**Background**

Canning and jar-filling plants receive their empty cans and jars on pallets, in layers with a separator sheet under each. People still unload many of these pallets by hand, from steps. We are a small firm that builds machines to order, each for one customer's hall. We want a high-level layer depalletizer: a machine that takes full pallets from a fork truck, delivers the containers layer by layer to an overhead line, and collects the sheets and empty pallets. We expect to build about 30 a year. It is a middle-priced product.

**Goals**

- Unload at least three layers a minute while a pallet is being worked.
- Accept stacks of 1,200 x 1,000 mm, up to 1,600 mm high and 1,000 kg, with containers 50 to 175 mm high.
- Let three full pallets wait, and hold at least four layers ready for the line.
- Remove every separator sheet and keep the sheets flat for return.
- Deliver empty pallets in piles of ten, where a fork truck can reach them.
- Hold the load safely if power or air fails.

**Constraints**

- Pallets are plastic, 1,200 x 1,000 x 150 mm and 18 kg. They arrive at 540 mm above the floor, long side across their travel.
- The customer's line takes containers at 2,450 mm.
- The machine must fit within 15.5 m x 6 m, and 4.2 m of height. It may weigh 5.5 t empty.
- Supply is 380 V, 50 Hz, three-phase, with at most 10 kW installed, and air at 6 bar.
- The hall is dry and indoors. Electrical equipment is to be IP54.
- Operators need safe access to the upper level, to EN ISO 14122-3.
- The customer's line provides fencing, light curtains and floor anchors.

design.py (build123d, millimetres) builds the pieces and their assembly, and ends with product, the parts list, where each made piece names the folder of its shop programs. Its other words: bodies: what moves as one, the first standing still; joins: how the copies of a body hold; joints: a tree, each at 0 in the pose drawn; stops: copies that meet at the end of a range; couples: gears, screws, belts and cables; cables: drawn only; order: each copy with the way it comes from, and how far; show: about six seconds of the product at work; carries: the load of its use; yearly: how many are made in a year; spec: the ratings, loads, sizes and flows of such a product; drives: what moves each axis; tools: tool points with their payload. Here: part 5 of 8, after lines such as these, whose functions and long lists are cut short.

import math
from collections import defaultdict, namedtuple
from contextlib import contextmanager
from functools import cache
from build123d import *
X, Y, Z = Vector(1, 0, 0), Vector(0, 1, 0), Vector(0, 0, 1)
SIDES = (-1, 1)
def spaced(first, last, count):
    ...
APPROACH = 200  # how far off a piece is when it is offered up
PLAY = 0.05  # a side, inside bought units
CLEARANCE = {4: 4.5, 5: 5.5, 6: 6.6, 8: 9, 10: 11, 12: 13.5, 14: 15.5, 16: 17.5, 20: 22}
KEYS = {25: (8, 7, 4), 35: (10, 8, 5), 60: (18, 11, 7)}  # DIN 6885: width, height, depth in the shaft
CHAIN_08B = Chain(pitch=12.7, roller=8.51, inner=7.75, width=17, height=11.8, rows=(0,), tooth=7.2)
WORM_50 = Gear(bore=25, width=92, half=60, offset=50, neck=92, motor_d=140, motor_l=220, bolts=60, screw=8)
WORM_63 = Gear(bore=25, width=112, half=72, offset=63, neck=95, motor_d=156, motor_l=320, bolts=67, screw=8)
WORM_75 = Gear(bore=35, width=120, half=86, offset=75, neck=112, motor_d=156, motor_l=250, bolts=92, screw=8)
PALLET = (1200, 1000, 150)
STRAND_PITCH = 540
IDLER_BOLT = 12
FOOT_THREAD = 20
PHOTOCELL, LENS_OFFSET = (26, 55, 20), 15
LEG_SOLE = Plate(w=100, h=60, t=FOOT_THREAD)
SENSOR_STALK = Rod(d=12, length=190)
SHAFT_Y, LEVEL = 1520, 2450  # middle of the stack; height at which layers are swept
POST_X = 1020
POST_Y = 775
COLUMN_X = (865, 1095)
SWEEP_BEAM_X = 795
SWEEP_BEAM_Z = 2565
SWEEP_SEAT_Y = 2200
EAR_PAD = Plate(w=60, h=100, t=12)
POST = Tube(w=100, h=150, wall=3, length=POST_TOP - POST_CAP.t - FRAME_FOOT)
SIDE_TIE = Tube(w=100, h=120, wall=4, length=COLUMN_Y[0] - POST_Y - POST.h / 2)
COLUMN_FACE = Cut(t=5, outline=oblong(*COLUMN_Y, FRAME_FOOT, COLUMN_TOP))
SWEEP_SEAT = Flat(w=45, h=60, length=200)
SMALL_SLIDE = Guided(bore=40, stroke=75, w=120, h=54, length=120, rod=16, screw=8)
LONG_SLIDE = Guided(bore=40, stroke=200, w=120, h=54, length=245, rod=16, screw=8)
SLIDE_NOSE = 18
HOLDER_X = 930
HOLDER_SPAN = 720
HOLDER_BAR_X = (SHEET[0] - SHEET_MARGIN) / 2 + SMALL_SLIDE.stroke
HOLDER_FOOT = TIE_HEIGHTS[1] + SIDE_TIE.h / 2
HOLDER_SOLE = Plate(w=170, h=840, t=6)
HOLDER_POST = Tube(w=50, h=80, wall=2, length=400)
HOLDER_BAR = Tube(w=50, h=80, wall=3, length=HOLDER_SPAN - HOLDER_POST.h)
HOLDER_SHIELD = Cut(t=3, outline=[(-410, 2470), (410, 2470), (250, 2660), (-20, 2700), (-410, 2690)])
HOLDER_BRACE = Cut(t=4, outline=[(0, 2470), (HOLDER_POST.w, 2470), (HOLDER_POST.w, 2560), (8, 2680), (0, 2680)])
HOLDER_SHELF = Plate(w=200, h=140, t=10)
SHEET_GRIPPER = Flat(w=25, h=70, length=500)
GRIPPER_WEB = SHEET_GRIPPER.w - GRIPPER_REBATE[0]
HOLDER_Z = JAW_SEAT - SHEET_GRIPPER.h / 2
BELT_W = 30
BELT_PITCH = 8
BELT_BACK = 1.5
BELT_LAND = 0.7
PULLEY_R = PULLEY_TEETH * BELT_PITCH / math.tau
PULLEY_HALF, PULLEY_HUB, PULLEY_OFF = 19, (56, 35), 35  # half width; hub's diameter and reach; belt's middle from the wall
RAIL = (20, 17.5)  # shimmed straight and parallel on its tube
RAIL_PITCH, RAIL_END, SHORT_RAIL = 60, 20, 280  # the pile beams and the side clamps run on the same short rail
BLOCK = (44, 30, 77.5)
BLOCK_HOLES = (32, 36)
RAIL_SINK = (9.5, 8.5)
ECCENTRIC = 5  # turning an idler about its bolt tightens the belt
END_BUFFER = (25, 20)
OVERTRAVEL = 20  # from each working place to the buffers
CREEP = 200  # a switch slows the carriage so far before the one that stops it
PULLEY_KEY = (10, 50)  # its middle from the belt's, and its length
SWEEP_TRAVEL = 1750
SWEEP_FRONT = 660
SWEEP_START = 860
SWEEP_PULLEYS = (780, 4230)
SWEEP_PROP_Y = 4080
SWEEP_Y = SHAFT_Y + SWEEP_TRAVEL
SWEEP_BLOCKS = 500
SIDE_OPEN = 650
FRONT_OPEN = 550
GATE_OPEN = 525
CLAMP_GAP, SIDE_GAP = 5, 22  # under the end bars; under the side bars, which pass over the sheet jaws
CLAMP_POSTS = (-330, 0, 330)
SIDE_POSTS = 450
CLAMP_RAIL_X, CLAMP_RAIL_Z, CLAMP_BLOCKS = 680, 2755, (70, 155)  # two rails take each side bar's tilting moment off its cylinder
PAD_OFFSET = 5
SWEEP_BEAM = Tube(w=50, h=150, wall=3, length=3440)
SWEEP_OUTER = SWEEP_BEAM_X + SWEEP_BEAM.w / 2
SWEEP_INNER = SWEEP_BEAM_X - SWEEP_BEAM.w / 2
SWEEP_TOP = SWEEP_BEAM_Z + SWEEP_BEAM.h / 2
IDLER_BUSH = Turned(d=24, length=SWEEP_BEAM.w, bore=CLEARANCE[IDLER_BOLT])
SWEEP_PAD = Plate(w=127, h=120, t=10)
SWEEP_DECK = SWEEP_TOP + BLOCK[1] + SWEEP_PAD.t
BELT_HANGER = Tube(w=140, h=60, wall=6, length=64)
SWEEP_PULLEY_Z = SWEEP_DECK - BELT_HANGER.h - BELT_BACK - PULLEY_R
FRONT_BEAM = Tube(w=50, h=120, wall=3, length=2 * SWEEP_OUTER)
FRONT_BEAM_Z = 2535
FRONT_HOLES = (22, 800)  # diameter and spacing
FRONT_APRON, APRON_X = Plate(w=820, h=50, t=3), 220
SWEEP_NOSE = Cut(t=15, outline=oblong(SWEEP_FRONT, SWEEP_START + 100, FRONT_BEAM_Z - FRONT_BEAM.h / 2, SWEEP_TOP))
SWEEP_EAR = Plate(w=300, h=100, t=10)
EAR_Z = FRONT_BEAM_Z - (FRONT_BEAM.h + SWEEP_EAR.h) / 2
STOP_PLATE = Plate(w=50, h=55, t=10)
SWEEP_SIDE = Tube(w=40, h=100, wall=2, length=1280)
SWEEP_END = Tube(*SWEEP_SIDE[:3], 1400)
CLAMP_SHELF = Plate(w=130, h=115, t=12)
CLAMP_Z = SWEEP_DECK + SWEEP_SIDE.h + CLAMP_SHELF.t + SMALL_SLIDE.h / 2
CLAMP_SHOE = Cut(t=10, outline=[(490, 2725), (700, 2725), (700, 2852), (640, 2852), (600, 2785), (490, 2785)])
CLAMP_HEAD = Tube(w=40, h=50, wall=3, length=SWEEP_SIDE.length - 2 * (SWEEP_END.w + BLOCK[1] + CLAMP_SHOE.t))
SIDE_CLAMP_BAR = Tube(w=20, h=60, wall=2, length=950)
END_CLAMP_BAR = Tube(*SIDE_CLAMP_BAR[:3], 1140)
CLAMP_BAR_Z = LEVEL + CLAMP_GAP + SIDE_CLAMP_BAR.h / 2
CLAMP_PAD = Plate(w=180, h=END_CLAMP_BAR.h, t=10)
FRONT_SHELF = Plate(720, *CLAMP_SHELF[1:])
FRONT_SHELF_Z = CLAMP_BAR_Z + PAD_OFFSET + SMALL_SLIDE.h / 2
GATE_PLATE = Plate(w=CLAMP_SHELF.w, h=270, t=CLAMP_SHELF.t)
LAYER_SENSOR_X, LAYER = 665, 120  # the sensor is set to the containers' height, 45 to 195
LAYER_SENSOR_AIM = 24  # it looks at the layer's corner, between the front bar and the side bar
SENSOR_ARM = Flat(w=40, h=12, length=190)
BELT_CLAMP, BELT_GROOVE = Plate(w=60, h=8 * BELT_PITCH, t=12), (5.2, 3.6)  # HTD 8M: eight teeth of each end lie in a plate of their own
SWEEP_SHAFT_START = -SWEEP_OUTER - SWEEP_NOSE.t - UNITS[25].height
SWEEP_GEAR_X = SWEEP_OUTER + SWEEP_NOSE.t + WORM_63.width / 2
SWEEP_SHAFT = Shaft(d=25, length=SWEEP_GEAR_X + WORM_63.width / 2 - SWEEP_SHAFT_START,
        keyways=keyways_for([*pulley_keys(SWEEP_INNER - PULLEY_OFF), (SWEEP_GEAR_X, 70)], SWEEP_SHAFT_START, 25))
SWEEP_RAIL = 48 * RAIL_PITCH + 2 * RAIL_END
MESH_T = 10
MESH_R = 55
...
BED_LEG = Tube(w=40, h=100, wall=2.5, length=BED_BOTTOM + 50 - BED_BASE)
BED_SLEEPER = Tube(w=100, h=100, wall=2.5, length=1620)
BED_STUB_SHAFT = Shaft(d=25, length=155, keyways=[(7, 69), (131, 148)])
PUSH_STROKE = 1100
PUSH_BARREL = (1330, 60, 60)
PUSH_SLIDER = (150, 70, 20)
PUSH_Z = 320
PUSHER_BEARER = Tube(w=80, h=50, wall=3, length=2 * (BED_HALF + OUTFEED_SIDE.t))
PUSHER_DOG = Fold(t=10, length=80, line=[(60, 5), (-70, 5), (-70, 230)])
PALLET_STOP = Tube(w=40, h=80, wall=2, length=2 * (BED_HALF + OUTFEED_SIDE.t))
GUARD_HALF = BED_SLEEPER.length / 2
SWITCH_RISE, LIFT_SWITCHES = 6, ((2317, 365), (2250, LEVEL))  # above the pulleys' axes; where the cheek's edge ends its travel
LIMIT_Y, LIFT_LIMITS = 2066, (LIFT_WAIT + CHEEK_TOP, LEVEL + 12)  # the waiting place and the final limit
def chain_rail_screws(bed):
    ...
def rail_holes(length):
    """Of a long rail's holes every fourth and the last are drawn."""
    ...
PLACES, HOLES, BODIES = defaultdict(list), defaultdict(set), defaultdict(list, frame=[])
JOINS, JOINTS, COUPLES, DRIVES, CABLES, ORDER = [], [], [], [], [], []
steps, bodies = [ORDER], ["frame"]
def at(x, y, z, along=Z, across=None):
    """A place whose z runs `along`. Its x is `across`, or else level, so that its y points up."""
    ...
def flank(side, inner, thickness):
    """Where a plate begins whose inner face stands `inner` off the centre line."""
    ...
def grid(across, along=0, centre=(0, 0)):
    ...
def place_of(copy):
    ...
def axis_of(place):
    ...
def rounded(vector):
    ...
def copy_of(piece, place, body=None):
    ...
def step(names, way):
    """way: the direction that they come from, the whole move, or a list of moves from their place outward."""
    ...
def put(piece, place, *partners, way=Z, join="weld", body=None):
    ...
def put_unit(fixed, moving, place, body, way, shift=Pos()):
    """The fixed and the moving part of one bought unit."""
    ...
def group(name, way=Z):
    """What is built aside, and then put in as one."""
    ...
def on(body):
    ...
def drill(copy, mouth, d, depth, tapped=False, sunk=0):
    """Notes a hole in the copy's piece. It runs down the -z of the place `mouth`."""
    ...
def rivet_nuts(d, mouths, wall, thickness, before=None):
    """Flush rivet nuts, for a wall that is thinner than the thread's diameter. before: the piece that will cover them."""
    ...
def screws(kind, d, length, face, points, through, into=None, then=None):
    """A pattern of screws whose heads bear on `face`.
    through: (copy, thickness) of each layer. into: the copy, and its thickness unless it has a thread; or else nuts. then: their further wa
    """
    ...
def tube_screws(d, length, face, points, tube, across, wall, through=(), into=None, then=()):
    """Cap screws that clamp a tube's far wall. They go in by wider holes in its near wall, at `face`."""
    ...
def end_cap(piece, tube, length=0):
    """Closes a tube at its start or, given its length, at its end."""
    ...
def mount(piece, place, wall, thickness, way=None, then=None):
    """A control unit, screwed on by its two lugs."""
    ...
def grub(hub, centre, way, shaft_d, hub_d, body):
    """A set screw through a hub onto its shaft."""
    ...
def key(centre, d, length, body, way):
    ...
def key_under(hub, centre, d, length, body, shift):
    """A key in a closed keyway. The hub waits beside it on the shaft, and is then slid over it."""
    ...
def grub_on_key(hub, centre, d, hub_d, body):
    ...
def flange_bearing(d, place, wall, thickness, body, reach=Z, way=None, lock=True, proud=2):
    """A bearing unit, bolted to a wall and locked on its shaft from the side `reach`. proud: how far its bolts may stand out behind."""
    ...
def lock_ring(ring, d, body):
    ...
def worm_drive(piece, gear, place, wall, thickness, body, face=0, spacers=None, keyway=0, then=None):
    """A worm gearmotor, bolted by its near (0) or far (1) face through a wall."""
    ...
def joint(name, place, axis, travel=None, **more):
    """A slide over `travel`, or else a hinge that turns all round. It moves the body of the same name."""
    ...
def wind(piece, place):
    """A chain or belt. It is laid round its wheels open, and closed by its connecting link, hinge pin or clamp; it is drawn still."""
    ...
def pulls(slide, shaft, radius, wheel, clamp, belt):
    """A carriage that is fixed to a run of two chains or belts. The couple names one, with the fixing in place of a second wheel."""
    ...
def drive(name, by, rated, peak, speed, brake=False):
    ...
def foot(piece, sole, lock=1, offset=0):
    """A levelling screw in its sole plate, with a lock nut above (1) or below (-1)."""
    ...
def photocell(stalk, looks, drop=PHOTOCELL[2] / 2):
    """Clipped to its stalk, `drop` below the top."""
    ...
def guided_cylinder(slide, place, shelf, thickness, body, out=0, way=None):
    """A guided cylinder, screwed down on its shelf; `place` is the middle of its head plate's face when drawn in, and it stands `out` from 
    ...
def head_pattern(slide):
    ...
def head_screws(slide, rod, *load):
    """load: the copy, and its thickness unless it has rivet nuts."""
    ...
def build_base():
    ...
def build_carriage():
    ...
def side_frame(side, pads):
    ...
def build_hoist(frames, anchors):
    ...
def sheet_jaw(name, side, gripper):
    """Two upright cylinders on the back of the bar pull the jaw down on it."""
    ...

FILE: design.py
def build_sheet_holders(frames):
    for side, name in zip(SIDES, ("left sheet holder", "right sheet holder")):
        out, shelf_top = X * side, HOLDER_Z - SMALL_SLIDE.h / 2
        head = at(side * (HOLDER_BAR_X + SHEET_GRIPPER.w), SHAFT_Y, HOLDER_Z, -out)
        joint(name, head, -out, (0, SMALL_SLIDE.stroke))
        with group(name):
            sole = put("Holder sole", at(side * (POST_X + (SIDE_TIE.w - HOLDER_SOLE.w) / 2), SHAFT_Y, HOLDER_FOOT, Z, out))
            posts = [put("Holder post", at(side * HOLDER_X, SHAFT_Y + end * HOLDER_SPAN / 2, HOLDER_FOOT + HOLDER_SOLE.t), sole) for end in SIDES]
            bar = put("Holder bar", at(side * HOLDER_X, SHAFT_Y - HOLDER_BAR.length / 2, shelf_top, Y), *posts, way=out)
            shield = put("Holder shield", at(flank(side, HOLDER_X - HOLDER_POST.w / 2 - HOLDER_SHIELD.t, HOLDER_SHIELD.t), SHAFT_Y, 0, X), *posts, way=-out)
            brace_y = SHAFT_Y - (HOLDER_SPAN + HOLDER_POST.h + (1 - side) * HOLDER_BRACE.t) / 2
            put("Holder brace", at(side * (HOLDER_X - HOLDER_POST.w / 2), brace_y, 0, Y * -side), posts[0], shield, way=-Y)
            shelf = put("Holder shelf", at(side * (HOLDER_X - (HOLDER_BAR.w + HOLDER_SHELF.w) / 2), SHAFT_Y, shelf_top - HOLDER_SHELF.t, Z, out), bar, way=-out)
            unit = guided_cylinder(SMALL_SLIDE, head, shelf, HOLDER_SHELF.t, name)
            with on(name):
                gripper = put("Sheet gripper", at(side * (HOLDER_BAR_X + SHEET_GRIPPER.w / 2), SHAFT_Y - side * SHEET_GRIPPER.length / 2, HOLDER_Z, Y * side),
                        way=-out)
                head_screws(SMALL_SLIDE, unit[1], gripper, GRIPPER_WEB)
                sheet_jaw(name.replace("holder", "jaw"), side, gripper)
        drive(name, unit, 520, 754, 100)
        screws("Bolt", 8, 25, at(side * POST_X, SHAFT_Y, HOLDER_FOOT + HOLDER_SOLE.t), grid(SIDE_TIE.w - 40, HOLDER_SPAN), [(sole, HOLDER_SOLE.t)],
                (frames[side]["ties"][1], SIDE_TIE.wall))


def build_tower():
    pads = build_base()
    forks, anchors = build_carriage()
    frames = {side: side_frame(side, pads[side]) for side in SIDES}
    build_hoist(frames, anchors)
    frames[1]["limits"] = [mount("Proximity switch", at(COLUMN_X[0], LIMIT_Y, z, -X), frames[1]["face"], COLUMN_FACE.t) for z in LIFT_LIMITS]
    return frames, forks


def linear_guide(piece, length, place, beam, wall, blocks, body):
    """A rail along the z of `place`, with carriages at `blocks`. Those of a short rail are pushed off onto their keeper for the screws."""
    rail = copy_of(piece, place)
    carriages = [copy_of("Guide block", place * Pos(0, 0, z), body) for z in blocks]
    step([rail, *carriages], Plane(place).y_dir)
    floor = RAIL[1] - RAIL_SINK[1]
    screws("Cap screw", 5, 20, place * Rot(-90, 0, 0) * Pos(0, 0, floor), [(0, -z) for z in rail_holes(length)], [(rail, floor)], (beam, wall))
    if length == SHORT_RAIL:
        steps[-1][-1]["aside"] = dict.fromkeys(carriages, rounded(axis_of(place) * (length + BLOCK[2] / 2 - blocks[0] - 10)))
    return carriages


def block_screws(carriage, plate, thickness):
    screws("Cap screw", 5, 16, place_of(carriage) * Rot(-90, 0, 0) * Pos(0, 0, BLOCK[1] + thickness), grid(*BLOCK_HOLES), [(plate, thickness)], (carriage, 8))


def end_buffer(plate, z):
    face = place_of(plate) * Pos(0, z - place_of(plate).position.Z, STOP_PLATE.t)
    drill(plate, face, 6, STOP_PLATE.t, tapped=True)
    put("End buffer", face, way=axis_of(face) * 15)


def switch_places(first, last):
    """Where the belt clamps' leading edge stops and slows a carriage that works between two places."""
    return first - BELT_CLAMP.h, first - BELT_CLAMP.h + CREEP, last + BELT_CLAMP.h - CREEP, last + BELT_CLAMP.h


def belt_loop(piece, place, pulley, idler_place, wall, thickness, shaft):
    """Keys and locks the drive pulley, bolts the idler to its wall and closes the belt."""
    key_under(pulley, place_of(pulley) * Pos(0, 0, PULLEY_KEY[0]), 25, PULLEY_KEY[1], shaft, axis_of(place_of(pulley)) * sum(PULLEY_KEY))
    grub_on_key(pulley, place_of(pulley) * Pos(0, 0, (PULLEY_HALF + PULLEY_HUB[1]) / 2), 25, PULLEY_HUB[0], shaft)
    idler = f"{shaft} idler {len(PLACES[piece]) + 1}"
    _, wheel = put_unit("Idler pulley race", "Idler pulley", idler_place, idler, Z)
    screws("Bolt", IDLER_BOLT, thickness + 2 * PULLEY_OFF + 20, idler_place * Pos(0, 0, PULLEY_OFF + thickness), [(0, -ECCENTRIC)],
            [(wall, thickness), (None, 2 * PULLEY_OFF)])
    joint(idler, idler_place, -axis_of(place))
    belt = wind(piece, place)
    COUPLES.append({"follows": idler, "drive": shaft, "between": [wheel, pulley], "belt": belt})
    return belt


def belt_clamp(x, y, back, across, holder, thickness):
    """A toothed plate on each of the belt's two ends."""
    for end in SIDES:
        under = at(x, y, back - BELT_BACK - BELT_LAND, -Z, across) * Pos(0, end * BELT_CLAMP.h / 2)
        clamp = put("Belt clamp", under, way=-Z * 40)
        screws("Bolt", 6, 25, under * Pos(0, 0, BELT_CLAMP.t), grid(BELT_W + 12, 4 * BELT_PITCH), [(clamp, BELT_CLAMP.t), (None, BELT_BACK + BELT_LAND)],
                (holder, thickness))
    return clamp


def build_table(seats):
    """seats: the cross tubes that it is bolted to, with their sizes. Gives the sweep's props and the belt's sensor."""
    bearer_top = LEVEL - MESH_T - WEAR_STRIP.wall - TABLE_RUNNER.h
    strip_start = (sum(MESH_Y) - WEAR_STRIP.length) / 2
    with group("buffer table", Y * 1200):
        sides, ends, props, posts = {side: [] for side in SIDES}, {}, {}, {}
        side_at = lambda side, y: sides[side][int((y - TABLE_START) // TABLE_SIDE.length)]
        bearers, bearer_y = {}, spaced(strip_start + 30, strip_start + WEAR_STRIP.length - 30, 8)
        for side in SIDES:
            for k in range(3):
                sides[side].append(put("Table side", at(side * TABLE_X, TABLE_START + (k + (side > 0)) * TABLE_SIDE.length, 0, Y * -side), *sides[side][-1:],
                        way=X * side))
            for y in bearer_y:
                if side < 0:
                    bearers[y] = [put("Table bearer", at(-TABLE_X, y, bearer_top - TABLE_BEARER.h / 2, X), way=X),
                            put("Return bar", at(-TABLE_X, y, MESH_Z - MESH_R - MESH_T - RETURN_BAR.d / 2, X), way=X)]
                JOINS.extend([bar, side_at(side, y), "weld"] for bar in bearers[y])
        for side in SIDES:
            for y, neighbour in zip(MESH_Y, (0, -1)):
                ends[side, y] = put("Table end", at(side * TABLE_X, y, MESH_Z, X * side), sides[side][neighbour], way=X * side)
            prop = put("Sweep prop", at(0, PROP_WEB_Y + side * SWEEP_PROP.t / 2, 0, Y * -side), sides[side][0], way=X * side)
            props[side] = put("Prop cap", at(side * SWEEP_BEAM_X, SWEEP_PROP_Y, SWEEP_TOP - SWEEP_BEAM.h - PROP_CAP.t), prop)
            if side > 0:
                stalk = put("Sensor stalk", at(*BELT_SENSOR_AT, GUIDE_Z + PHOTOCELL[2] / 2, -Z), prop, way=-Y)
            for y in GUIDE_POSTS:
                posts[side, y] = put("Guide post", at(side * (TABLE_X + 14), y, LEVEL, Z, X * side), side_at(side, y))
        runners = {x: put("Table runner", at(x, strip_start, bearer_top + TABLE_RUNNER.h / 2, Y), *(bearer for bearer, _ in bearers.values()))
                for x in spaced(-560, 560, 5)}
        bearer = put("Steady bearer", at(-TABLE_X, MESH_Y[1] - STEADY_REACH - STEADY_BEARER.w / 2, MESH_Z, X), *(sides[side][-1] for side in SIDES),
                way=Y * 400)
        lugs = [put("Steady lug", at(side * STEADY_X, MESH_Y[1] - STEADY_REACH + STEADY_LUG.w / 2, MESH_Z, -X), bearer, way=Y) for side in SIDES]
        for side, lug in zip(SIDES, lugs):
            steady = put("Shaft steady", at(side * STEADY_X, MESH_Y[1], MESH_Z, X))
            drill(steady, place_of(steady) * Pos(0, 0, SHAFT_STEADY.length), STEADY_BORE, SHAFT_STEADY.length)
            face, pattern, washer = place_of(steady) * Pos(STEADY_LUG.w / 2 - STEADY_REACH, 0, SHAFT_STEADY.length), grid(0, 40), LARGE_WASHER[2]
            step([copy_of("Large washer M8", face * Pos(*point, washer / 2)) for point in pattern], X * 20)
            screws("Bolt", 8, 30, face * Pos(0, 0, washer), pattern, [(None, washer), (steady, SHAFT_STEADY.length)], (lug, STEADY_LUG.t))
        for x, runner in runners.items():
            strip = put("Wear strip", at(x, strip_start, LEVEL - MESH_T, Y, X))
            screws("Countersunk screw", 5, 16, at(x, strip_start + 100, LEVEL - MESH_T), grid(0, 60), [(strip, WEAR_STRIP.wall)], (runner, TABLE_RUNNER.wall))
        wheels = {}
        for y, body, piece in zip(MESH_Y, ("buffer tail", "buffer belt"), ("Mesh tail shaft", "Mesh drive shaft")):
            on_shaft = lambda x: at(x, y, MESH_Z, X, Z)
            joint(body, on_shaft(0), -X)
            for x in MESH_WHEELS:
                wheels[body, x] = put("Mesh wheel", on_shaft(x), body=body)
            put(piece, on_shaft(-MESH_SHAFT_HALF), way=X * MESH_DRIVE_SHAFT.length, body=body)
            for x in MESH_WHEELS:
                key_under(wheels[body, x], on_shaft(x), 35, MESH_KEY, body, X * math.copysign(MESH_WHEEL_W + 5, -x))
                grub_on_key(wheels[body, x], on_shaft(x), 35, 2 * MESH_R, body)
            for side in SIDES:
                flange_bearing(35, place_of(ends[side, y]) * Pos(0, 0, TABLE_END.t), ends[side, y], TABLE_END.t, body)
        key(on_shaft(MESH_GEAR_X), 35, 90, "buffer belt", Z)
        unit = worm_drive("Mesh gearmotor", WORM_75, at(MESH_GEAR_X + WORM_75.width / 2, MESH_Y[1], MESH_Z, -X, Z), ends[1, MESH_Y[1]], TABLE_END.t,
                "buffer belt", 1, ("Gear spacer", GEAR_SPACER.length), then=[-X * 60, Y * 400])
        drive("buffer belt", unit, 200, 320, 140)
        belt = wind("Mesh belt", at(0, 0, 0, X))
        COUPLES.append({"follows": "buffer tail", "drive": "buffer belt", "between": [wheels[body, MESH_WHEELS[0]] for body in ("buffer tail", "buffer belt")],
                "belt": belt})
        for side in SIDES:
            outer = TABLE_X + 14 - GUIDE_POST.w / 2
            mouths = {y: at(side * outer, y, GUIDE_Z, X * side) for y in GUIDE_POSTS}
            with group(f"belt guide {side}"):
                guide = put("Right belt guide" if side > 0 else "Belt guide", at(side * (outer - BELT_GUIDE.w / 2), GUIDE_Y[0], GUIDE_Z, Y, X * side))
                rivet_nuts(5, list(mouths.values()), guide, BELT_GUIDE.wall)
            for y, mouth in mouths.items():
                drill(posts[side, y], mouth * Pos(0, GUIDE_RAISED - GUIDE_Z, GUIDE_POST.w), CLEARANCE[5], GUIDE_POST.w)
                screws("Cap screw", 5, 20, mouth * Pos(0, 0, GUIDE_POST.w), [(0, 0)], [(posts[side, y], GUIDE_POST.w)], (guide,))
            if side > 0:
                drill(guide, at(outer, BELT_SENSOR_AT[1] - LENS_OFFSET, GUIDE_Z, X), GUIDE_WINDOW, BELT_GUIDE.w)
        sensor = photocell(stalk, -X)
    for seat, tube in seats:
        y = place_of(seat).position.Y
        for side in SIDES:
            tube_screws(8, 20, at(side * (TABLE_X + 30), y, TABLE_BOTTOM - tube.h, -Z), [(0, 0)], seat, tube.h, tube.wall, [(side_at(side, y), TABLE_SIDE.t)])
    return props, sensor


def build_sweep(frames, props):
    on_shaft = lambda x, along=X: at(x, SWEEP_PULLEYS[0], SWEEP_PULLEY_Z, along, Z)
    belt_x, reach = SWEEP_INNER - PULLEY_OFF, SWEEP_BLOCKS + SWEEP_PAD.h / 2 + OVERTRAVEL + END_BUFFER[1] + STOP_PLATE.t
    rail_start = SHAFT_Y + (SWEEP_TRAVEL - SWEEP_RAIL) / 2
    joint("sweep", at(0, SWEEP_Y, SWEEP_DECK), Y, (-SWEEP_TRAVEL - OVERTRAVEL, OVERTRAVEL))
    joint("sweep shaft", on_shaft(0), -X)
    beams, noses, ears, blocks = {}, {}, {}, {}
    with group("sweep track", [-Y * 15, Z * 60, -Y * 3700]):
        front = put("Front beam", at(-SWEEP_OUTER, SWEEP_FRONT + FRONT_BEAM.w / 2, FRONT_BEAM_Z, X))
        for side in SIDES:
            drill(front, at(side * FRONT_HOLES[1] / 2, SWEEP_FRONT, FRONT_BEAM_Z - FRONT_BEAM.h / 4, -Y), FRONT_HOLES[0], FRONT_BEAM.wall)
        arm = put("Sensor arm", at(LAYER_SENSOR_X, SWEEP_FRONT + FRONT_BEAM.w / 2, FRONT_BEAM_Z - (FRONT_BEAM.h + SENSOR_ARM.h) / 2, Y), front, way=-Z)
        put("Front apron", at(APRON_X, SWEEP_FRONT + 10, FRONT_BEAM_Z - (FRONT_BEAM.h + FRONT_APRON.h) / 2, Y), front, way=-Z)
        stalk = put("Sensor stalk", at(*(place_of(arm) * Pos(0, SENSOR_ARM.h / 2 + SENSOR_STALK.length, SENSOR_ARM.length - SENSOR_STALK.d)).position, -Z), arm)
        stops = []
        for side in SIDES:
            noses[side] = put("Sweep nose", at(flank(side, SWEEP_OUTER, SWEEP_NOSE.t), 0, 0, X), front, way=X * side)
            beams[side] = put("Sweep beam" if side > 0 else "Left sweep beam", at(side * SWEEP_BEAM_X, SWEEP_START, SWEEP_BEAM_Z, Y), noses[side])
            bush = at(side * SWEEP_OUTER, SWEEP_PULLEYS[1], SWEEP_PULLEY_Z - ECCENTRIC, X * side)
            drill(beams[side], bush, IDLER_BUSH.d + 2 * PLAY, SWEEP_BEAM.w)
            put("Idler bush", bush * Rot(180, 0, 0), beams[side], way=X * side)
            ears[side] = put("Sweep ear", at(side * (POST_X + (EAR_PAD.w - SWEEP_EAR.w) / 2), POST_Y - POST.h / 2 - EAR_PAD.t, EAR_Z, -Y, X * side), front,
                    noses[side], way=-Z)
            stops += [put("Stop plate", at(side * SWEEP_BEAM_X, y, SWEEP_TOP + STOP_PLATE.h / 2, way), beams[side])
                    for y, way in ((SHAFT_Y - reach, Y), (SWEEP_Y + reach, -Y))]
        for stop in stops:
            end_buffer(stop, SWEEP_DECK - SWEEP_PAD.t / 2)
        for side in SIDES:
            blocks[side] = linear_guide("Sweep rail", SWEEP_RAIL, at(side * SWEEP_BEAM_X, rail_start, SWEEP_TOP, Y), beams[side], SWEEP_BEAM.wall,
                    [SWEEP_Y + end * SWEEP_BLOCKS - rail_start for end in SIDES], "sweep")
        rings = [flange_bearing(25, at(side * SWEEP_OUTER, SWEEP_PULLEYS[0], SWEEP_PULLEY_Z, X * -side), noses[side], SWEEP_NOSE.t, "sweep shaft", lock=False,
                proud=0) for side in SIDES]
        pulleys = {side: put("Drive pulley", on_shaft(side * belt_x, X * -side), body="sweep shaft") for side in SIDES}
        put("Sweep shaft", on_shaft(SWEEP_SHAFT_START), way=X * SWEEP_SHAFT.length, body="sweep shaft")
        for ring in rings:
            lock_ring(ring, 25, "sweep shaft")
        flange_bearing(25, on_shaft(-SWEEP_OUTER - SWEEP_NOSE.t, -X), noses[-1], SWEEP_NOSE.t, "sweep shaft", Y, proud=0)
        key(on_shaft(SWEEP_GEAR_X), 25, 70, "sweep shaft", Z)
        drive("sweep", worm_drive("Sweep gearmotor", WORM_63, on_shaft(SWEEP_GEAR_X + WORM_63.width / 2, -X), noses[1], SWEEP_NOSE.t, "sweep shaft", 1), 1200,
                2000, 500, brake=True)
        belts = {side: belt_loop("Sweep belt", at(side * belt_x, 0, SWEEP_PULLEY_Z, X), pulleys[side],
                at(side * belt_x, SWEEP_PULLEYS[1], SWEEP_PULLEY_Z, X * side), None, IDLER_BUSH.length, "sweep shaft") for side in SIDES}

        with on("sweep"):
            z, side_x, end_y = SWEEP_DECK + SWEEP_SIDE.h / 2, (SWEEP_END.length + SWEEP_SIDE.w) / 2, (SWEEP_SIDE.length - SWEEP_END.w) / 2
            with group("sweep frame", Z * 500):
                tubes = {"left": put("Sweep side", at(-side_x, SWEEP_Y - SWEEP_SIDE.length / 2, z, Y))}
                tubes |= {name: put("Sweep end", at(end * SWEEP_END.length / 2, SWEEP_Y + end * end_y, z, X * -end), tubes["left"])
                        for name, end in zip(("front", "back"), SIDES)}
                tubes["right"] = put("Sweep side", at(side_x, SWEEP_Y - SWEEP_SIDE.length / 2, z, Y), tubes["front"], tubes["back"])
                pads, hangers = {}, {}
                for side, tube in zip(SIDES, (tubes["left"], tubes["right"])):
                    pads[side] = [put("Sweep pad", at(side * (SWEEP_BEAM_X + (BLOCK[0] - SWEEP_PAD.w) / 2), SWEEP_Y + end * SWEEP_BLOCKS,
                            SWEEP_DECK - SWEEP_PAD.t, Z, X * side), tube, way=-Z) for end in SIDES]
                    hangers[side] = put("Belt hanger", at(side * belt_x - BELT_HANGER.length / 2, SWEEP_Y, SWEEP_DECK - BELT_HANGER.h / 2, X), tube, way=-Z)
                front_clamp(tubes["front"], SWEEP_Y - end_y)
                for side, name in zip(SIDES, ("left", "right")):
                    side_clamp(f"{name} clamp", side, tubes[name], (tubes["front"], tubes["back"]))
                layer_gate(tubes["back"], SWEEP_Y + end_y - SWEEP_END.w / 2)
            for side in SIDES:
                for carriage, pad in zip(blocks[side], pads[side]):
                    block_screws(carriage, pad, SWEEP_PAD.t)
                clamp = belt_clamp(side * belt_x, SWEEP_Y, SWEEP_DECK - BELT_HANGER.h, X, hangers[side], BELT_HANGER.wall)
        switches = [mount("Proximity switch", at(SWEEP_INNER, y, SWEEP_PULLEY_Z + SWITCH_RISE, -X, Z), beams[1], SWEEP_BEAM.wall)
                for y in switch_places(SHAFT_Y, SWEEP_Y)]
        sensor = photocell(stalk, Y.rotate(Axis.Z, LAYER_SENSOR_AIM), place_of(stalk).position.Z - LEVEL - LAYER)
    pulls("sweep", "sweep shaft", PULLEY_R, pulleys[1], clamp, belts[1])
    for side in SIDES:
        screws("Bolt", 10, 20, place_of(frames[side]["ear pad"]) * Pos(0, 0, EAR_PAD.t + SWEEP_EAR.t), grid(0, 56), [(ears[side], SWEEP_EAR.t)],
                (frames[side]["ear pad"], EAR_PAD.t))
        tube_screws(12, 25, at(side * SWEEP_INNER, SWEEP_SEAT_Y, SWEEP_BEAM_Z, X * -side), grid(SWEEP_SEAT.length - 60), beams[side], SWEEP_BEAM.w,
                SWEEP_BEAM.wall, into=(frames[side]["seat"], SWEEP_SEAT.w))
        tube_screws(10, 25, at(side * SWEEP_BEAM_X, SWEEP_PROP_Y + 15, SWEEP_TOP), [(0, 0)], beams[side], SWEEP_BEAM.h, SWEEP_BEAM.wall,
                into=(props[side], PROP_CAP.t))
    return {"beams": beams, "sensor": sensor, "back": tubes["back"], "switches": switches}


def side_clamp(name, side, tube, ends):
    """A bar that hangs from a head on two rails, and the cylinder on top of the frame that pushes the head."""
    x, along, inward, bar_top = side * (SIDE_OPEN + SIDE_CLAMP_BAR.w / 2), Y * side, X * -side, LEVEL + SIDE_GAP + SIDE_CLAMP_BAR.h
    face_x = SIDE_OPEN + (SIDE_CLAMP_BAR.w + CLAMP_HEAD.w) / 2
    head = at(side * face_x, SWEEP_Y, CLAMP_Z, inward)
    joint(name, head, inward, (0, SMALL_SLIDE.stroke))
    shelf = put("Clamp shelf", at(side * (face_x + SLIDE_NOSE + CLAMP_SHELF.h / 2), SWEEP_Y, SWEEP_DECK + SWEEP_SIDE.h, Z, along), tube)
    blocks = [linear_guide("Pile rail", SHORT_RAIL, at(side * CLAMP_RAIL_X, SWEEP_Y + end * (SWEEP_SIDE.length / 2 - SWEEP_END.w), CLAMP_RAIL_Z, inward,
            Z * -end * side), wall, SWEEP_END.wall, CLAMP_BLOCKS, name) for end, wall in zip(SIDES, ends)]
    unit = guided_cylinder(SMALL_SLIDE, head, shelf, CLAMP_SHELF.t, name)
    drive(name, unit, 520, 754, 100)
    with on(name):
        with group(name, [inward * 20, Z * 500]):
            lower = put("Side clamp bar", at(x, SWEEP_Y - side * SIDE_CLAMP_BAR.length / 2, bar_top - SIDE_CLAMP_BAR.h / 2, along))
            posts = [put("Clamp post", at(x, SWEEP_Y + end * SIDE_POSTS, bar_top, Z, along), lower) for end in SIDES]
            upper = put("Clamp head", at(x, SWEEP_Y - side * CLAMP_HEAD.length / 2, CLAMP_Z, along), *posts)
            shoes = [put("Clamp shoe", at(0, SWEEP_Y + (end * (CLAMP_HEAD.length + CLAMP_SHOE.t) + side * CLAMP_SHOE.t) / 2, 0, -along), upper, way=Y * end)
                    for end in SIDES]
            rivet_nuts(SMALL_SLIDE.screw, [head * Rot(180, 0, 0) * Pos(*point) for point in head_pattern(SMALL_SLIDE)], upper, CLAMP_HEAD.wall)
        for carriages, shoe in zip(blocks, shoes):
            for carriage in carriages:
                block_screws(carriage, shoe, CLAMP_SHOE.t)
        head_screws(SMALL_SLIDE, unit[1], upper)


def end_bar(name, slide, head, shelf, y, z):
    """A cylinder whose head plate carries a bar across the frame."""
    joint(name, head, axis_of(head), (0, slide.stroke))
    unit = guided_cylinder(slide, head, shelf, CLAMP_SHELF.t, name)
    drive(name, unit, 520, 754, 300)
    with on(name):
        with group(name, -Z):
            pad = put("Clamp pad", head * Pos(0, PAD_OFFSET))
            put("End clamp bar", at(-END_CLAMP_BAR.length / 2, y, z, X), pad, way=axis_of(head))
        head_screws(slide, unit[1], pad, CLAMP_PAD.t)


def front_clamp(tube, tube_y):
    """This bar pushes the layer, so its cylinder hangs level with it."""
    behind = SWEEP_Y - FRONT_OPEN - END_CLAMP_BAR.w - CLAMP_PAD.t
    posts = [put("Front post", at(x, tube_y, SWEEP_DECK, -Z), tube, way=-Z) for x in CLAMP_POSTS]
    shelf = put("Front shelf", at(0, behind - SLIDE_NOSE - FRONT_SHELF.h / 2, FRONT_SHELF_Z), *posts, way=-Z)
    end_bar("front clamp", SMALL_SLIDE, at(0, behind, CLAMP_BAR_Z + PAD_OFFSET, Y, X), shelf, SWEEP_Y - FRONT_OPEN - END_CLAMP_BAR.w / 2, CLAMP_BAR_Z)


def layer_gate(tube, face_y):
    raised = CLAMP_BAR_Z + LONG_SLIDE.stroke
    plate = put("Gate plate", at(0, face_y, SWEEP_DECK + GATE_PLATE.h / 2, -Y), tube, way=-Y)
    head = at(0, face_y - GATE_PLATE.t - LONG_SLIDE.h / 2, raised + END_CLAMP_BAR.h / 2 + CLAMP_PAD.t, -Z)
    end_bar("gate", LONG_SLIDE, head, plate, SWEEP_Y + GATE_OPEN + END_CLAMP_BAR.w / 2, raised)


def deck_leg(x, y, edge):
    cap = put("Deck leg cap", at(x, y, DECK_Z - DECK_EDGE.h - DECK_LEG_CAP.t), edge, way=-Z)
    leg = put("Deck leg", at(x, y, DECK_LEG_FOOT + DECK_LEG_SOLE.t), cap, way=-Z)
    foot("Plate foot", put("Deck leg sole", at(x, y, DECK_LEG_FOOT), leg, way=-Z), -1)


def deck_half(name, start, trestles, legs_y):
    """trestles: which of its four joists carry one. Gives the joists, and the trestles' top bars."""
    edge_at = lambda x: at(x, start, DECK_Z - DECK_EDGE.h / 2, Y)
    last = TRESTLE_JOIST if 3 in trestles else DECK_JOIST
    joist_y = spaced(start + DECK_JOIST.w / 2, start + DECK_EDGE.length - last.w / 2, 4)
    with group(name, [Y * 300, Z * 4000]):
        edges = [put("Deck edge", edge_at(DECK_X[0] + DECK_EDGE.w / 2))]
        joists = [put("Trestle joist" if k in trestles else "Deck joist", at(DECK_X[0] + DECK_EDGE.w, y, JOIST_Z, X), edges[0]) for k, y in enumerate(joist_y)]
        edges.append(put("Deck edge", edge_at(DECK_X[1] - DECK_EDGE.w / 2), *joists))
        plates, bars = [], []
        for side, x, edge in zip(SIDES, DECK_X, edges):
            plates.append(put("Deck plate", at((sum(DECK_X) + side * DECK_PLATE.h) / 2, start + DECK_PLATE.w / 2, DECK_Z - DECK_PLATE.t, Z, Y), *joists, edge, *plates))
            for y in legs_y:
                deck_leg(x - side * DECK_LEG.w / 2, y, edge)
        for y in (joist_y[k] for k in trestles):
            legs = [put("Trestle leg", at(side * (TRESTLE_BAR.length + TRESTLE_LEG.w) / 2, y, DECK_Z), plate) for side, plate in zip(SIDES, plates)]
            bars.append(put("Trestle bar", at(-TRESTLE_BAR.length / 2, y, TABLE_BOTTOM - TRESTLE_BAR.h / 2, X), *legs))
            put("Trestle bar", at(-TRESTLE_BAR.length / 2, y, DECK_Z + TRESTLE_LEG.length / 3, X), *legs, way=Y)
    return joists, bars


def rail_posts(x, edge):
    """A row of posts on a walkway's edge, with a knee rail between each two."""
    posts = []
    for y in WALK_POSTS:
        knees = [put("Knee rail", at(x, y - COPE, GUARD_KNEE_Z, -Y, Z), post, way=Y) for post in posts[-1:]]
        posts.append(put("Walkway post", at(x, y, RAIL_FOOT, Z, Y), edge, *knees, way=Y))
        end_cap("Rail cap", posts[-1])
    return posts


def toe_plates(side, x, edge, posts):
    plates = []
    for middle in (WALK_Y + TOE_PLATE.w / 2, DECK_Y[0] - TOE_PLATE.w / 2):
        behind = [post for post, y in zip(posts, WALK_POSTS) if abs(y - middle) < TOE_PLATE.w / 2]
        plates.append(put("Toe plate", at(x, middle, DECK_Z + TOE_PLATE.h / 2, -X * side), edge, *behind, *plates, way=[-X * side * APPROACH, Z * 1200]))

def build_walkway():
    edge_at = lambda x: at(x, WALK_Y, DECK_Z - DECK_EDGE.h / 2, Y)
    joist_y = spaced(WALK_Y + DECK_JOIST.w / 2, DECK_Y[0] - DECK_JOIST.w / 2, 5)
    with group("walkway", [-X * 300, Z * 4000]):
        walks, joists = [put("Walkway edge", edge_at(DECK_X[0] + DECK_EDGE.w / 2))], []
        for y in joist_y:
            hand = -1 if y == joist_y[-1] else 1
            joists.append(put("Walkway joist", at(WALK_MID - hand * WALKWAY_JOIST.length / 2, y, DECK_Z - WALKWAY_PLATE.t - WALKWAY_JOIST.h / 2, X * hand), walks[0]))
        walks.append(put("Walkway edge", edge_at(WALK_X - DECK_EDGE.w / 2), *joists))
        for k in range(2):
            put("Walkway plate", at(WALK_MID, WALK_Y + (k + 0.5) * WALKWAY_EDGE.length / 2, DECK_Z - WALKWAY_PLATE.t), *joists[2 * k:2 * k + 3], *walks)
        for side, x, walk in zip(SIDES, (DECK_X[0], WALK_X), walks):
            for y in (WALK_Y + DECK_LEG.h / 2, WALK_Y + WALKWAY_EDGE.length / 2):
                deck_leg(x - side * DECK_LEG.w / 2, y, walk)
        rows = [rail_posts(*row) for row in zip(HANDRAIL_X, walks)]
        for row in zip(SIDES, (DECK_X[0], WALK_X), walks, rows):
            toe_plates(*row)
        for z in spaced(DECK_Z, GUARD_Z, 4)[1:-1]:
            put("End rail", at(HANDRAIL_X[0] + END_COPE, WALK_POSTS[-1], z, X, Z), *(posts[-1] for posts in rows), way=Z * 800)
        handrails = []
        for x, posts in zip(HANDRAIL_X, rows):
            handrails.append(put("Handrail", at(x, STAIR_TOP, GUARD_Z, Y), *posts))
            for end in (HANDRAIL.length, 0):
                end_cap("Rail cap", handrails[-1], end)
        put("End rail", at(HANDRAIL_X[0] + END_COPE, TOP_END_Y, GUARD_Z, X, Y), *handrails, way=Y)
    return joists


def build_stairs():
    post_top = HANDRAIL_RISE + HANDRAIL_D / 2 * (STAIR_SLOPE - 1 / STAIR_WAY.Y)  # the high side of its mitre, under the rail
    with group("stairs", [-Y * 300, Z * 4000]):
        landing = put("Landing plate", at(WALK_MID, WALK_Y, DECK_Z - LANDING_PLATE.h / 2, -Y))
        put("Landing nose", at(DECK_X[0], STAIR_TOP + LANDING_NOSE.w / 2, DECK_Z - LANDING_NOSE.h / 2, X), landing, way=-Y)
        stringers = [put("Stair stringer", at(x + side * STAIR_STRINGER.w / 2, STRINGER_Y, 0, STAIR_WAY, -X) * Pos(0, 0, -STRINGER_CUTS[0]),
                landing, way=-Y) for side, x in zip(SIDES, (DECK_X[0], WALK_X))]
        for z in spaced(0, DECK_Z, STAIR_RISES + 1)[1:-1]:
            put("Stair tread", at(DECK_X[0], STAIR_TOP + (z - DECK_Z) / STAIR_SLOPE + TREAD_DEPTH / 2, z, X), *stringers, way=-Y)
        for side, edge_x, stringer in zip(SIDES, HANDRAIL_X, stringers):
            x = edge_x + side * STAIR_STRINGER.w
            posts = [put("Stair post", at(x, y, above_noses(y, post_top) - STAIR_POST.length, Z, Y), stringer) for y in STAIR_POSTS[1:]]
            knees = [put("Stair knee rail", at(x, y, above_noses(y, KNEE_RISE), STAIR_WAY, -X) * Pos(0, 0, COPE), *posts[max(k - 1, 0):k + 1], way=Z * 800)
                    for k, y in enumerate(STAIR_POSTS[:-1])]
            rail = put("Stair rail", at(x, 0, 0), stringer, *posts, knees[0])
            put("Rail cap", at(x, *STAIR_RAIL.path[-1][1:], STAIR_WAY), rail, way=STAIR_WAY)
            for post in posts:
                end_cap("Rail cap", post)
    return landing


def build_deck():
    walkway, landing = build_walkway(), build_stairs()
    screws("Bolt", 10, 30, at(0, WALK_Y - LANDING_PLATE.t, JOIST_Z, -Y), [(x, 0) for x in WALK_BOLTS], [(landing, LANDING_PLATE.t)], (walkway[0], WALKWAY_JOIST.wall))
    legs_y = spaced(DECK_Y[0] + DECK_LEG.h / 2, DECK_Y[1] - DECK_LEG.h / 2, 3)
    halves = ("front deck", DECK_Y[0], (1, 3), legs_y[:2]), ("rear deck", legs_y[1], (2,), legs_y[2:])
    before, seats = (walkway[-1], WALKWAY_JOIST.wall), []
    for half, bolts in zip(halves, (WALK_BOLTS, DECK_BOLTS)):
        joists, bars = deck_half(*half)
        tube_screws(10, 25, at(0, half[1] + DECK_JOIST.w, JOIST_Z, Y, X), [(x, 0) for x in bolts], joists[0], DECK_JOIST.w, DECK_JOIST.wall, into=before,
                then=[-Z * APPROACH])
        before = joists[-1], TRESTLE_JOIST.wall
        seats += [(bar, TRESTLE_BAR) for bar in bars]
    return seats


def build_store():
    with group("sheet store", X * 400):
        end = put("Store end wall", at(STORE_X[0], SHAFT_Y, STORE_TOP - STORE_WALL.h / 2, X))
        walls, soles = [], []
        for side in SIDES:
            out, behind = Y * side, STORE_HALF + STORE_WALL.t
            walls.append(put("Store wall", at(STORE_MID, SHAFT_Y + side * STORE_HALF, STORE_TOP - STORE_WALL.h / 2, out), end, way=out))
            stile_x = spaced(STORE_X[0] + STORE_STILE.w / 2, STORE_X[1] - STORE_STILE.w / 2, 3)
            stiles = [put("Store stile", at(x, SHAFT_Y + side * (behind + STORE_STILE.h / 2), STORE_SKIRT), walls[-1], way=out) for x in stile_x]
            soles += [(side, end_cap("Store sole", stile)) for stile in stiles[::2]]
            for k in range(2):
                for z in STORE_RAILS:
                    put("Store rail", at(stile_x[k] + STORE_STILE.w / 2, SHAFT_Y + side * (behind + STORE_RAIL.w / 2), z, X), walls[-1], *stiles[k:k + 2],
                            way=out)
        put("Notice plate", at(NOTICE[0], SHAFT_Y - STORE_HALF - STORE_WALL.t, NOTICE[1], -Y), walls[0], way=-Y)
        for z in STORE_TRAYS:
            put("Store tray", at(0, SHAFT_Y + STORE_HALF, z, -Y), *walls, way=X * STORE_WALL.w)
        rails = [put("Store side rail", at(STORE_X[1] - STORE_SIDE_RAIL.w / 2, SHAFT_Y - STORE_HALF, z, Y), *walls, way=X) for z in STORE_RAILS[::3]]
        for side, sole in soles:
            under = place_of(sole) * Pos(0, 0, STORE_SOLE.t)
            drill(sole, under, STORE_STUD[0], STORE_SOLE.t, tapped=True)
            with group(f"foot of {sole}", -Z):
                put("Store foot", at(under.position.X, under.position.Y, 0, Z, X * side))
                put(f"Nut M{STORE_STUD[0]}", under)
    return rails[-1]


def build_cup_head(blocks):
    """The trolley, its cylinder, and the frame with ten cups."""
    spot = lambda x, y, z, *turn: at(TRAVERSE + x, SHAFT_Y + y, z, *turn)
    deck_top = TROLLEY_Z + TROLLEY_DECK.t
    joint("cup lift", spot(0, 0, deck_top), Z, (-CUP_STROKE, 0))
    with group("trolley", Z * 400):
        deck = put("Trolley deck", spot(0, 0, TROLLEY_Z))
        cheeks = [put("Trolley cheek", spot(flank(side, TROLLEY_HALF, TROLLEY_CHEEK.t), 0, 0, X), deck, way=X * side) for side in SIDES]
        floor = put("Trolley floor", spot(0, 0, TROLLEY_BOTTOM), *cheeks, way=-Z)
        put("Trolley roof", spot(0, 0, TROLLEY_TOP - TROLLEY_ROOF.t), *cheeks)
        pads = {side: put("Trolley pad", spot(0, side * (TROLLEY_SPAN + TROLLEY_PAD.h / 2), TROLLEY_Z, Z, X * side), *cheeks) for side in SIDES}
        unit = put_unit("Cup cylinder", "Cup cylinder rod", spot(0, 0, deck_top, -Z), "cup lift", Z * 300)
        screws("Bolt", 8, 25, spot(0, 0, TROLLEY_Z, -Z), grid(ISO_50.bolts, ISO_50.bolts), [(deck, TROLLEY_DECK.t)], (unit[0], 16), [Y * 500])
        for side in SIDES:
            bush = put("Guide bush", spot(side * CUP_GUIDE_X, 0, TROLLEY_BOTTOM, -Z), way=-Z)
            screws("Cap screw", 5, 16, place_of(bush) * Pos(0, 0, BUSH.thick), grid(BUSH.bolts, BUSH.bolts), [(bush, BUSH.thick)], (floor, TROLLEY_FLOOR.t))
    for side in SIDES:
        for carriage in blocks[side]:
            block_screws(carriage, pads[side], TROLLEY_PAD.t)
    drive("cup lift", unit, 690, 990, 300)
    with on("cup lift"):
        rods = [put("Cup guide rod" if x else "Rod extension", spot(x, 0, CUP_HUB_TOP), way=-Z * 600) for x in (-CUP_GUIDE_X, 0, CUP_GUIDE_X)]
        z = CUP_FRAME_TOP - CUP_FRAME_SIDE.h / 2
        with group("cup frame", -Z):
            sides = {-1: put("Cup frame side", spot(-CUP_FRAME_SIDE.length / 2, -CUP_SPAN[1], z, X))}
            bars = {x: put("Cup frame bar", spot(x, -CUP_FRAME_BAR.length / 2, z, Y), sides[-1]) for x in (-CUP_SPAN[0], -250, 250, CUP_SPAN[0])}
            sides[1] = put("Cup frame side", spot(-CUP_FRAME_SIDE.length / 2, CUP_SPAN[1], z, X), *bars.values())
            hub = put("Cup frame hub", spot(0, 0, CUP_FRAME_TOP), bars[-250], bars[250])
            for x, y in CUPS:
                drill(sides[y / CUP_SPAN[1]] if y else bars[x], spot(x, y, CUP_FRAME_TOP), CLEARANCE[10], CUP_FRAME_SIDE.h)
                stem = put("Cup stem", spot(x, y, CUP_FRAME_TOP - CUP_FRAME_SIDE.h), way=-Z)
                put("Nut M10", spot(x, y, CUP_FRAME_TOP))
                drill(stem, spot(x, y, CUP_Z + CUP[1], -Z), 8, 10, tapped=True)
                put("Suction cup", spot(x, y, CUP_Z + CUP[1]), way=-Z)
            for side in SIDES:
                ejector = put("Ejector", spot(0, side * 110, CUP_HUB_TOP, Z, X * side))
                screws("Cap screw", 5, 65, place_of(ejector) * Pos(0, 0, EJECTOR[2]), grid(EJECTOR[0] - 30), [(ejector, EJECTOR[2])], (hub, CUP_FRAME_HUB.t))
        for rod in rods:
            screws("Bolt", 10, 30, place_of(rod) * Rot(180, 0, 0) * Pos(0, 0, CUP_FRAME_HUB.t), [(0, 0)], [(hub, CUP_FRAME_HUB.t)], (rod,))
    return pads


def build_gantry(sweep_beams, store_rail):
    on_shaft = lambda y, along=-Y: at(GANTRY_PULLEYS[0], SHAFT_Y - y, GANTRY_PULLEY_Z, along, X)
    z, beam_top = GANTRY_TOP - GANTRY_SIDE.h / 2, GANTRY_TOP + GANTRY_BEAM.h
    left, right = GANTRY_X[0] + GANTRY_SIDE.w / 2, STORE_X[1] - GANTRY_SIDE.w / 2
    reach, rail_start = TROLLEY_PAD.w / 2 + OVERTRAVEL + END_BUFFER[1] + STOP_PLATE.t, (TRAVERSE - GANTRY_RAIL) / 2
    joint("traverse", at(TRAVERSE, SHAFT_Y, TROLLEY_Z), X, (-TRAVERSE - OVERTRAVEL, OVERTRAVEL))
    joint("traverse shaft", on_shaft(0), Y)
    leg_pads, soles, beams, drive_plates, idler_plates, stops = {}, {}, {}, {}, {}, []
    with group("gantry", Z * 1200):
        sides = {-1: put("Gantry side", at(GANTRY_X[0], SHAFT_Y - GANTRY_HALF, z, X))}
        end_x = (left, GANTRY_BEAM_START + 40, GANTRY_BEAM_START + GANTRY_BEAM.length - 40, GANTRY_X[1] - GANTRY_SIDE.w / 2)
        ends = [put("Gantry end", at(x, SHAFT_Y - GANTRY_END.length / 2, z, Y), sides[-1]) for x in end_x]
        sides[1] = put("Gantry side", at(GANTRY_X[0], SHAFT_Y + GANTRY_HALF, z, X), *ends)
        hangers = [put("Panel hanger", at(GANTRY_X[0] - PANEL_HANGER.w / 2, SHAFT_Y + side * PANEL_SPAN / 2, GANTRY_TOP, -Z), ends[0], way=-X)
                for side in SIDES]
        for side in SIDES:
            y, out = SHAFT_Y + side * GANTRY_HALF, Y * side
            for end in (0, GANTRY_SIDE.length):
                end_cap("Gantry cap", sides[side], end)
            leg = put("Gantry left leg", at(left, y, SWEEP_TOP - SWEEP_BEAM.h), sides[side], way=-Z)
            leg_pads[side] = put("Gantry pad", at(-SWEEP_OUTER, y, SWEEP_BEAM_Z, -X), leg, way=X)
            leg = put("Gantry right leg", at(right, y, STORE_TOP + GANTRY_SOLE.t), sides[side], way=-Z)
            soles[side] = put("Gantry sole", at(right, y - side * 35, STORE_TOP, Z, X * side), leg, way=-Z)
            beams[side] = put("Gantry beam", at(GANTRY_BEAM_START, SHAFT_Y + side * GANTRY_BEAM_HALF, GANTRY_TOP + GANTRY_BEAM.h / 2, X), *ends[1:3])
            drive_plates[side], idler_plates[side] = [put(piece, at(x, SHAFT_Y + side * wall, GANTRY_PULLEY_Z, out), sides[side])
                                                      for piece, x, wall in zip(("Gantry drive plate", "Gantry idler plate"), GANTRY_PULLEYS,
                                                              (DRIVE_WALL, GANTRY_WALL))]
            stops += [put("Stop plate", at(x, SHAFT_Y + side * GANTRY_BEAM_HALF, beam_top + STOP_PLATE.h / 2, way), beams[side])
                    for x, way in ((-reach, X), (TRAVERSE + reach, -X))]
        front = SHAFT_Y - GANTRY_HALF - GANTRY_SIDE.w / 2
        bracket = put("Sheet eye bracket", at(SHEET_EYE[0] - SHEET_EYE_BRACKET.length / 2, front, 0, X), sides[-1], way=-Y)
        eye = mount("Pallet sensor", at(SHEET_EYE[0], front + SHEET_EYE[1], SHEET_EYE[2], -Z, Y), bracket, SHEET_EYE_BRACKET.t)
        for stop in stops:
            end_buffer(stop, TROLLEY_Z + TROLLEY_PAD.t / 2)
        blocks = {side: linear_guide("Gantry rail", GANTRY_RAIL, at(rail_start, SHAFT_Y + side * GANTRY_BEAM_HALF, beam_top, X), beams[side], GANTRY_BEAM.wall,
                                     [TRAVERSE + end * TROLLEY_BLOCKS - rail_start for end in SIDES], "traverse") for side in SIDES}
        pulleys = {side: put("Drive pulley", on_shaft(-side * GANTRY_BELT_HALF, Y * -side), body="traverse shaft") for side in SIDES}
        put("Traverse shaft", on_shaft(TRAVERSE_SHAFT_START), way=-Y * TRAVERSE_SHAFT.length, body="traverse shaft")
        flange_bearing(25, place_of(drive_plates[1]) * Pos(0, 0, GANTRY_DRIVE_PLATE.t), drive_plates[1], GANTRY_DRIVE_PLATE.t, "traverse shaft")
        key(on_shaft(TRAVERSE_GEAR), 25, 70, "traverse shaft", X)
        drive("traverse", worm_drive("Traverse gearmotor", WORM_50, on_shaft(TRAVERSE_GEAR - WORM_50.width / 2), drive_plates[-1], GANTRY_DRIVE_PLATE.t,
                "traverse shaft"), 600, 1000, 500)
        belts = {}
        for side in SIDES:
            y = SHAFT_Y + side * GANTRY_BELT_HALF
            belts[side] = belt_loop("Traverse belt", at(0, y, GANTRY_PULLEY_Z, -Y), pulleys[side], at(GANTRY_PULLEYS[1], y, GANTRY_PULLEY_Z, Y * side),
                    idler_plates[side], GANTRY_IDLER_PLATE.t, "traverse shaft")
        chain = put("Drag chain", at(sum(DRAG_CHAIN_X) / 2, DRAG_CHAIN_Y, GANTRY_TOP))
        screws("Countersunk screw", 4, 16, at(DRAG_ANCHOR_X, DRAG_CHAIN_Y, GANTRY_TOP + 3), grid(DRAG_CHAIN[2]), [(chain, 3)], (sides[-1], GANTRY_SIDE.wall))
        with on("traverse"):
            pads = build_cup_head(blocks)
            for side in SIDES:
                clamp = belt_clamp(TRAVERSE, SHAFT_Y + side * GANTRY_BELT_HALF, TROLLEY_Z, Y, pads[side], TROLLEY_PAD.t)
            arm = put("Drag chain arm", at(TRAVERSE + (DRAG_CHAIN_ARM.w - TROLLEY_PAD.w) / 2, DRAG_CHAIN_Y, TROLLEY_Z + TROLLEY_PAD.t))
            arm_top = place_of(arm).position.Z + DRAG_CHAIN_ARM.t
            screws("Cap screw", 6, 20, at(TRAVERSE, DRAG_CHAIN_Y, arm_top), grid(TROLLEY_PAD.w - 100), [(arm, DRAG_CHAIN_ARM.t)], (pads[-1], TROLLEY_PAD.t))
            bend = put("Drag chain bend", at(TRAVERSE + DRAG_BEND, DRAG_CHAIN_Y, GANTRY_TOP + DRAG_CHAIN[1] / 2 + DRAG_RADIUS, -Y))
            screws("Countersunk screw", 4, 16, at(TRAVERSE + DRAG_BEND - 2.5 * DRAG_CHAIN[2], DRAG_CHAIN_Y, arm_top + 3), grid(DRAG_CHAIN[2]), [(bend, 3)],
                    (arm, DRAG_CHAIN_ARM.t))
        switches = [mount("Proximity switch", at(x, SHAFT_Y - GANTRY_BEAM_HALF - GANTRY_BEAM.w / 2, GANTRY_PULLEY_Z + SWITCH_RISE, -Y, Z), beams[-1],
                GANTRY_BEAM.wall) for x in switch_places(0, TRAVERSE)]
        panel = put("Operator panel", at(GANTRY_X[0] - PANEL_HANGER.w, SHAFT_Y, PANEL_Z, -X), way=-X)
        for hanger in hangers:
            screws("Cap screw", 6, 20, at(GANTRY_X[0], place_of(hanger).position.Y, PANEL_Z + 85, X), grid(0, 40), [(hanger, PANEL_HANGER.w)], (panel, 12))
    pulls("traverse", "traverse shaft", PULLEY_R, pulleys[1], clamp, belts[1])
    for side in SIDES:
        tube_screws(8, 20, at(-SWEEP_INNER, SHAFT_Y + side * GANTRY_HALF, SWEEP_BEAM_Z, X), grid(0, 56), sweep_beams[-1], SWEEP_BEAM.w, SWEEP_BEAM.wall,
                into=(leg_pads[side], GANTRY_PAD.t), then=[Z * APPROACH, -Y * SHAFT_Y])
        screws("Bolt", 8, 25, place_of(soles[side]) * Pos(0, -40, GANTRY_SOLE.t), grid(0, 34), [(soles[side], GANTRY_SOLE.t)],
                (store_rail, STORE_SIDE_RAIL.wall))
    return {"pad": pads[-1], "switches": switches, "eye": eye}


def roller_bed(name, bed, frame, pieces, sleepers):
    """Welds a bed on its sleepers, and fits rollers, drive and chain. frame: where the bed's own axes lie."""
    spot = lambda *place: frame * at(*place)
    across, thick = Plane(frame).x_dir, OUTFEED_SIDE.t
    legs = {side: [put("Bed leg", spot(side * (BED_HALF + thick + BED_LEG.w / 2), y, BED_BASE), sleeper) for y, sleeper in zip(bed.legs, sleepers)]
            for side in SIDES}
    sides = {side: put(piece, spot(flank(side, BED_HALF, thick), 0, 0, X), *legs[side]) for side, piece in zip(SIDES, pieces)}

    def fit():
        on_shaft = lambda x: spot(x, bed.drive, CARRIER_Z, X, Z)
        start = BED_CHAIN_X + 16 - BED_STUB_SHAFT.length
        joint(name, on_shaft(BED_CHAIN_X), -across)
        unit = worm_drive("Bed gearmotor", WORM_50, spot(-BED_HALF - thick, bed.drive, CARRIER_Z, -X, -Z), sides[-1], thick, name, keyway=180)
        drive(name, unit, 39, 62, 420)
        with group(f"{name} stub shaft", across):
            put("Bed stub shaft", on_shaft(start), body=name)
            for first, last in BED_STUB_SHAFT.keyways:
                key(on_shaft(start + (first + last) / 2), 25, last - first + KEYS[25][0], name, Z)
            wheel = put("Bed sprocket", on_shaft(BED_CHAIN_X), way=across, body=name)
            grub(wheel, on_shaft(BED_CHAIN_X + 11), -Z, 25, 46, name)
        grub_on_key(unit[1], on_shaft(start + 11), 25, 1.7 * WORM_50.bore, name)
        for y in bed.shoes:
            z = CARRIER_Z - BED_R - (CHAIN_08B.height + CHAIN_SHOE.h) / 2 - 1
            shoe = put("Chain shoe", spot(CHAIN_SHOE.w / 2 - BED_HALF, y - CHAIN_SHOE.length / 2, z, Y))
            screws("Cap screw", 5, 20, spot(-BED_HALF - thick, y, z, -X), grid(CHAIN_SHOE.length - 40), [(sides[-1], thick)], (shoe, 18))
        rollers = []
        for y in bed.rollers:
            body = f"{name} roller {len(rollers) + 1}"
            axle, roller = put_unit("Carrier axle", "Carrier roller", spot(0, y, CARRIER_Z, X), body, Z)
            for side in SIDES:
                screws("Cap screw", 8, 20, spot(side * (BED_HALF + thick), y, CARRIER_Z, X * side), [(0, 0)], [(sides[side], thick)], (axle, 18))
            joint(body, place_of(roller), -across)
            rollers.append((body, roller))
        chain = wind(pieces[2], spot(BED_CHAIN_X, 0, 0, X))
        COUPLES.extend({"follows": body, "drive": name, "between": [roller, wheel], "belt": chain} for body, roller in rollers)
        rail = put(pieces[2] + " rail", spot(OUTFEED_CHAIN_RAIL.w / 2 - BED_HALF, bed.ends[0], CHAIN_RAIL_Z, Y), way=Plane(frame).y_dir * OUTFEED_CHAIN_RAIL.length)
        outside = spot(-BED_HALF - thick, 0, CHAIN_RAIL_Z, -X, Y)
        drill(sides[-1], outside * Pos(sum(bed.ends) / 2, 0), CLEARANCE[5], thick)
        screws("Cap screw", 5, 20, outside, [(y, 0) for y in chain_rail_screws(bed)], [(None, thick)], (rail, 18))
    return legs, sides, fit


def bed_feet(frame, y, tubes, piece, half=GUARD_HALF - LEG_SOLE.h / 2):
    for side, tube in zip(SIDES, tubes):
        sole = put("Leg sole", frame * at(side * half, y, BED_BASE - BED_SLEEPER.h - LEG_SOLE.t, Z, Y), tube, way=-Z)
        drill(tube, place_of(sole) * Pos(0, 0, LEG_SOLE.t) * Rot(180, 0, 0), CLEARANCE[FOOT_THREAD], BED_SLEEPER.wall)
        foot(piece, sole, -1)


def build_outfeed():
    push_y = OUTFEED.legs[-1]
    with group("outfeed", [Z * 280, Y * 1000]):
        sleepers = [put("Bed sleeper", at(-GUARD_HALF, y, BED_BASE - BED_SLEEPER.h / 2, X)) for y in OUTFEED.legs]
        legs, sides, fit = roller_bed("outfeed", OUTFEED, Pos(), ("Outfeed drive side", "Outfeed side", "Outfeed chain"), sleepers)
        bearer = put("Pusher bearer", at(-PUSHER_BEARER.length / 2, push_y, PUSH_Z - PUSHER_BEARER.h / 2, X), *(legs[side][-1] for side in SIDES), way=Y)
        stop = put("Pallet stop", at(-PALLET_STOP.length / 2, PILE_Y + (PALLET[1] + PALLET_STOP.w) / 2, BED_HEAD + PALLET_STOP.h / 2, X), *sides.values())
        stalk = put("Sensor stalk", at(STRAND_PITCH, PILE_Y + PALLET[1] / 2 + PALLET_STOP.w + SENSOR_STALK.d / 2, DECK_EYE_Z + PHOTOCELL[2] / 2, -Z), stop)
        for y, sleeper in zip(OUTFEED.legs, sleepers):
            bed_feet(Pos(), y, [sleeper] * 2, "Levelling foot")
        unit = put_unit("Pusher cylinder", "Pusher slider", at(0, push_y, PUSH_Z), "pusher", Z * 400, Pos(-PUSH_STROKE / 2, 0))
        screws("Cap screw", 6, 80, at(0, push_y, PUSH_Z + PUSH_BARREL[2]), grid(PUSH_BARREL[0] - 40, 36), [(unit[0], PUSH_BARREL[2])],
                (bearer, PUSHER_BEARER.wall))
        joint("pusher", place_of(unit[1]), X, (0, PUSH_STROKE))
        drive("pusher", unit, 520, 754, 300)
        with on("pusher"):
            top = PUSH_Z + PUSH_BARREL[2] + PUSH_SLIDER[2]
            dog = put("Pusher dog", at(-PUSH_STROKE / 2, push_y + PUSHER_DOG.length / 2, top, -Y))
            screws("Cap screw", 8, 20, at(10 - PUSH_STROKE / 2, push_y, top + PUSHER_DOG.t), grid(60, 44), [(dog, PUSHER_DOG.t)], (unit[1], 15))
        fit()
        return photocell(stalk, -Y)
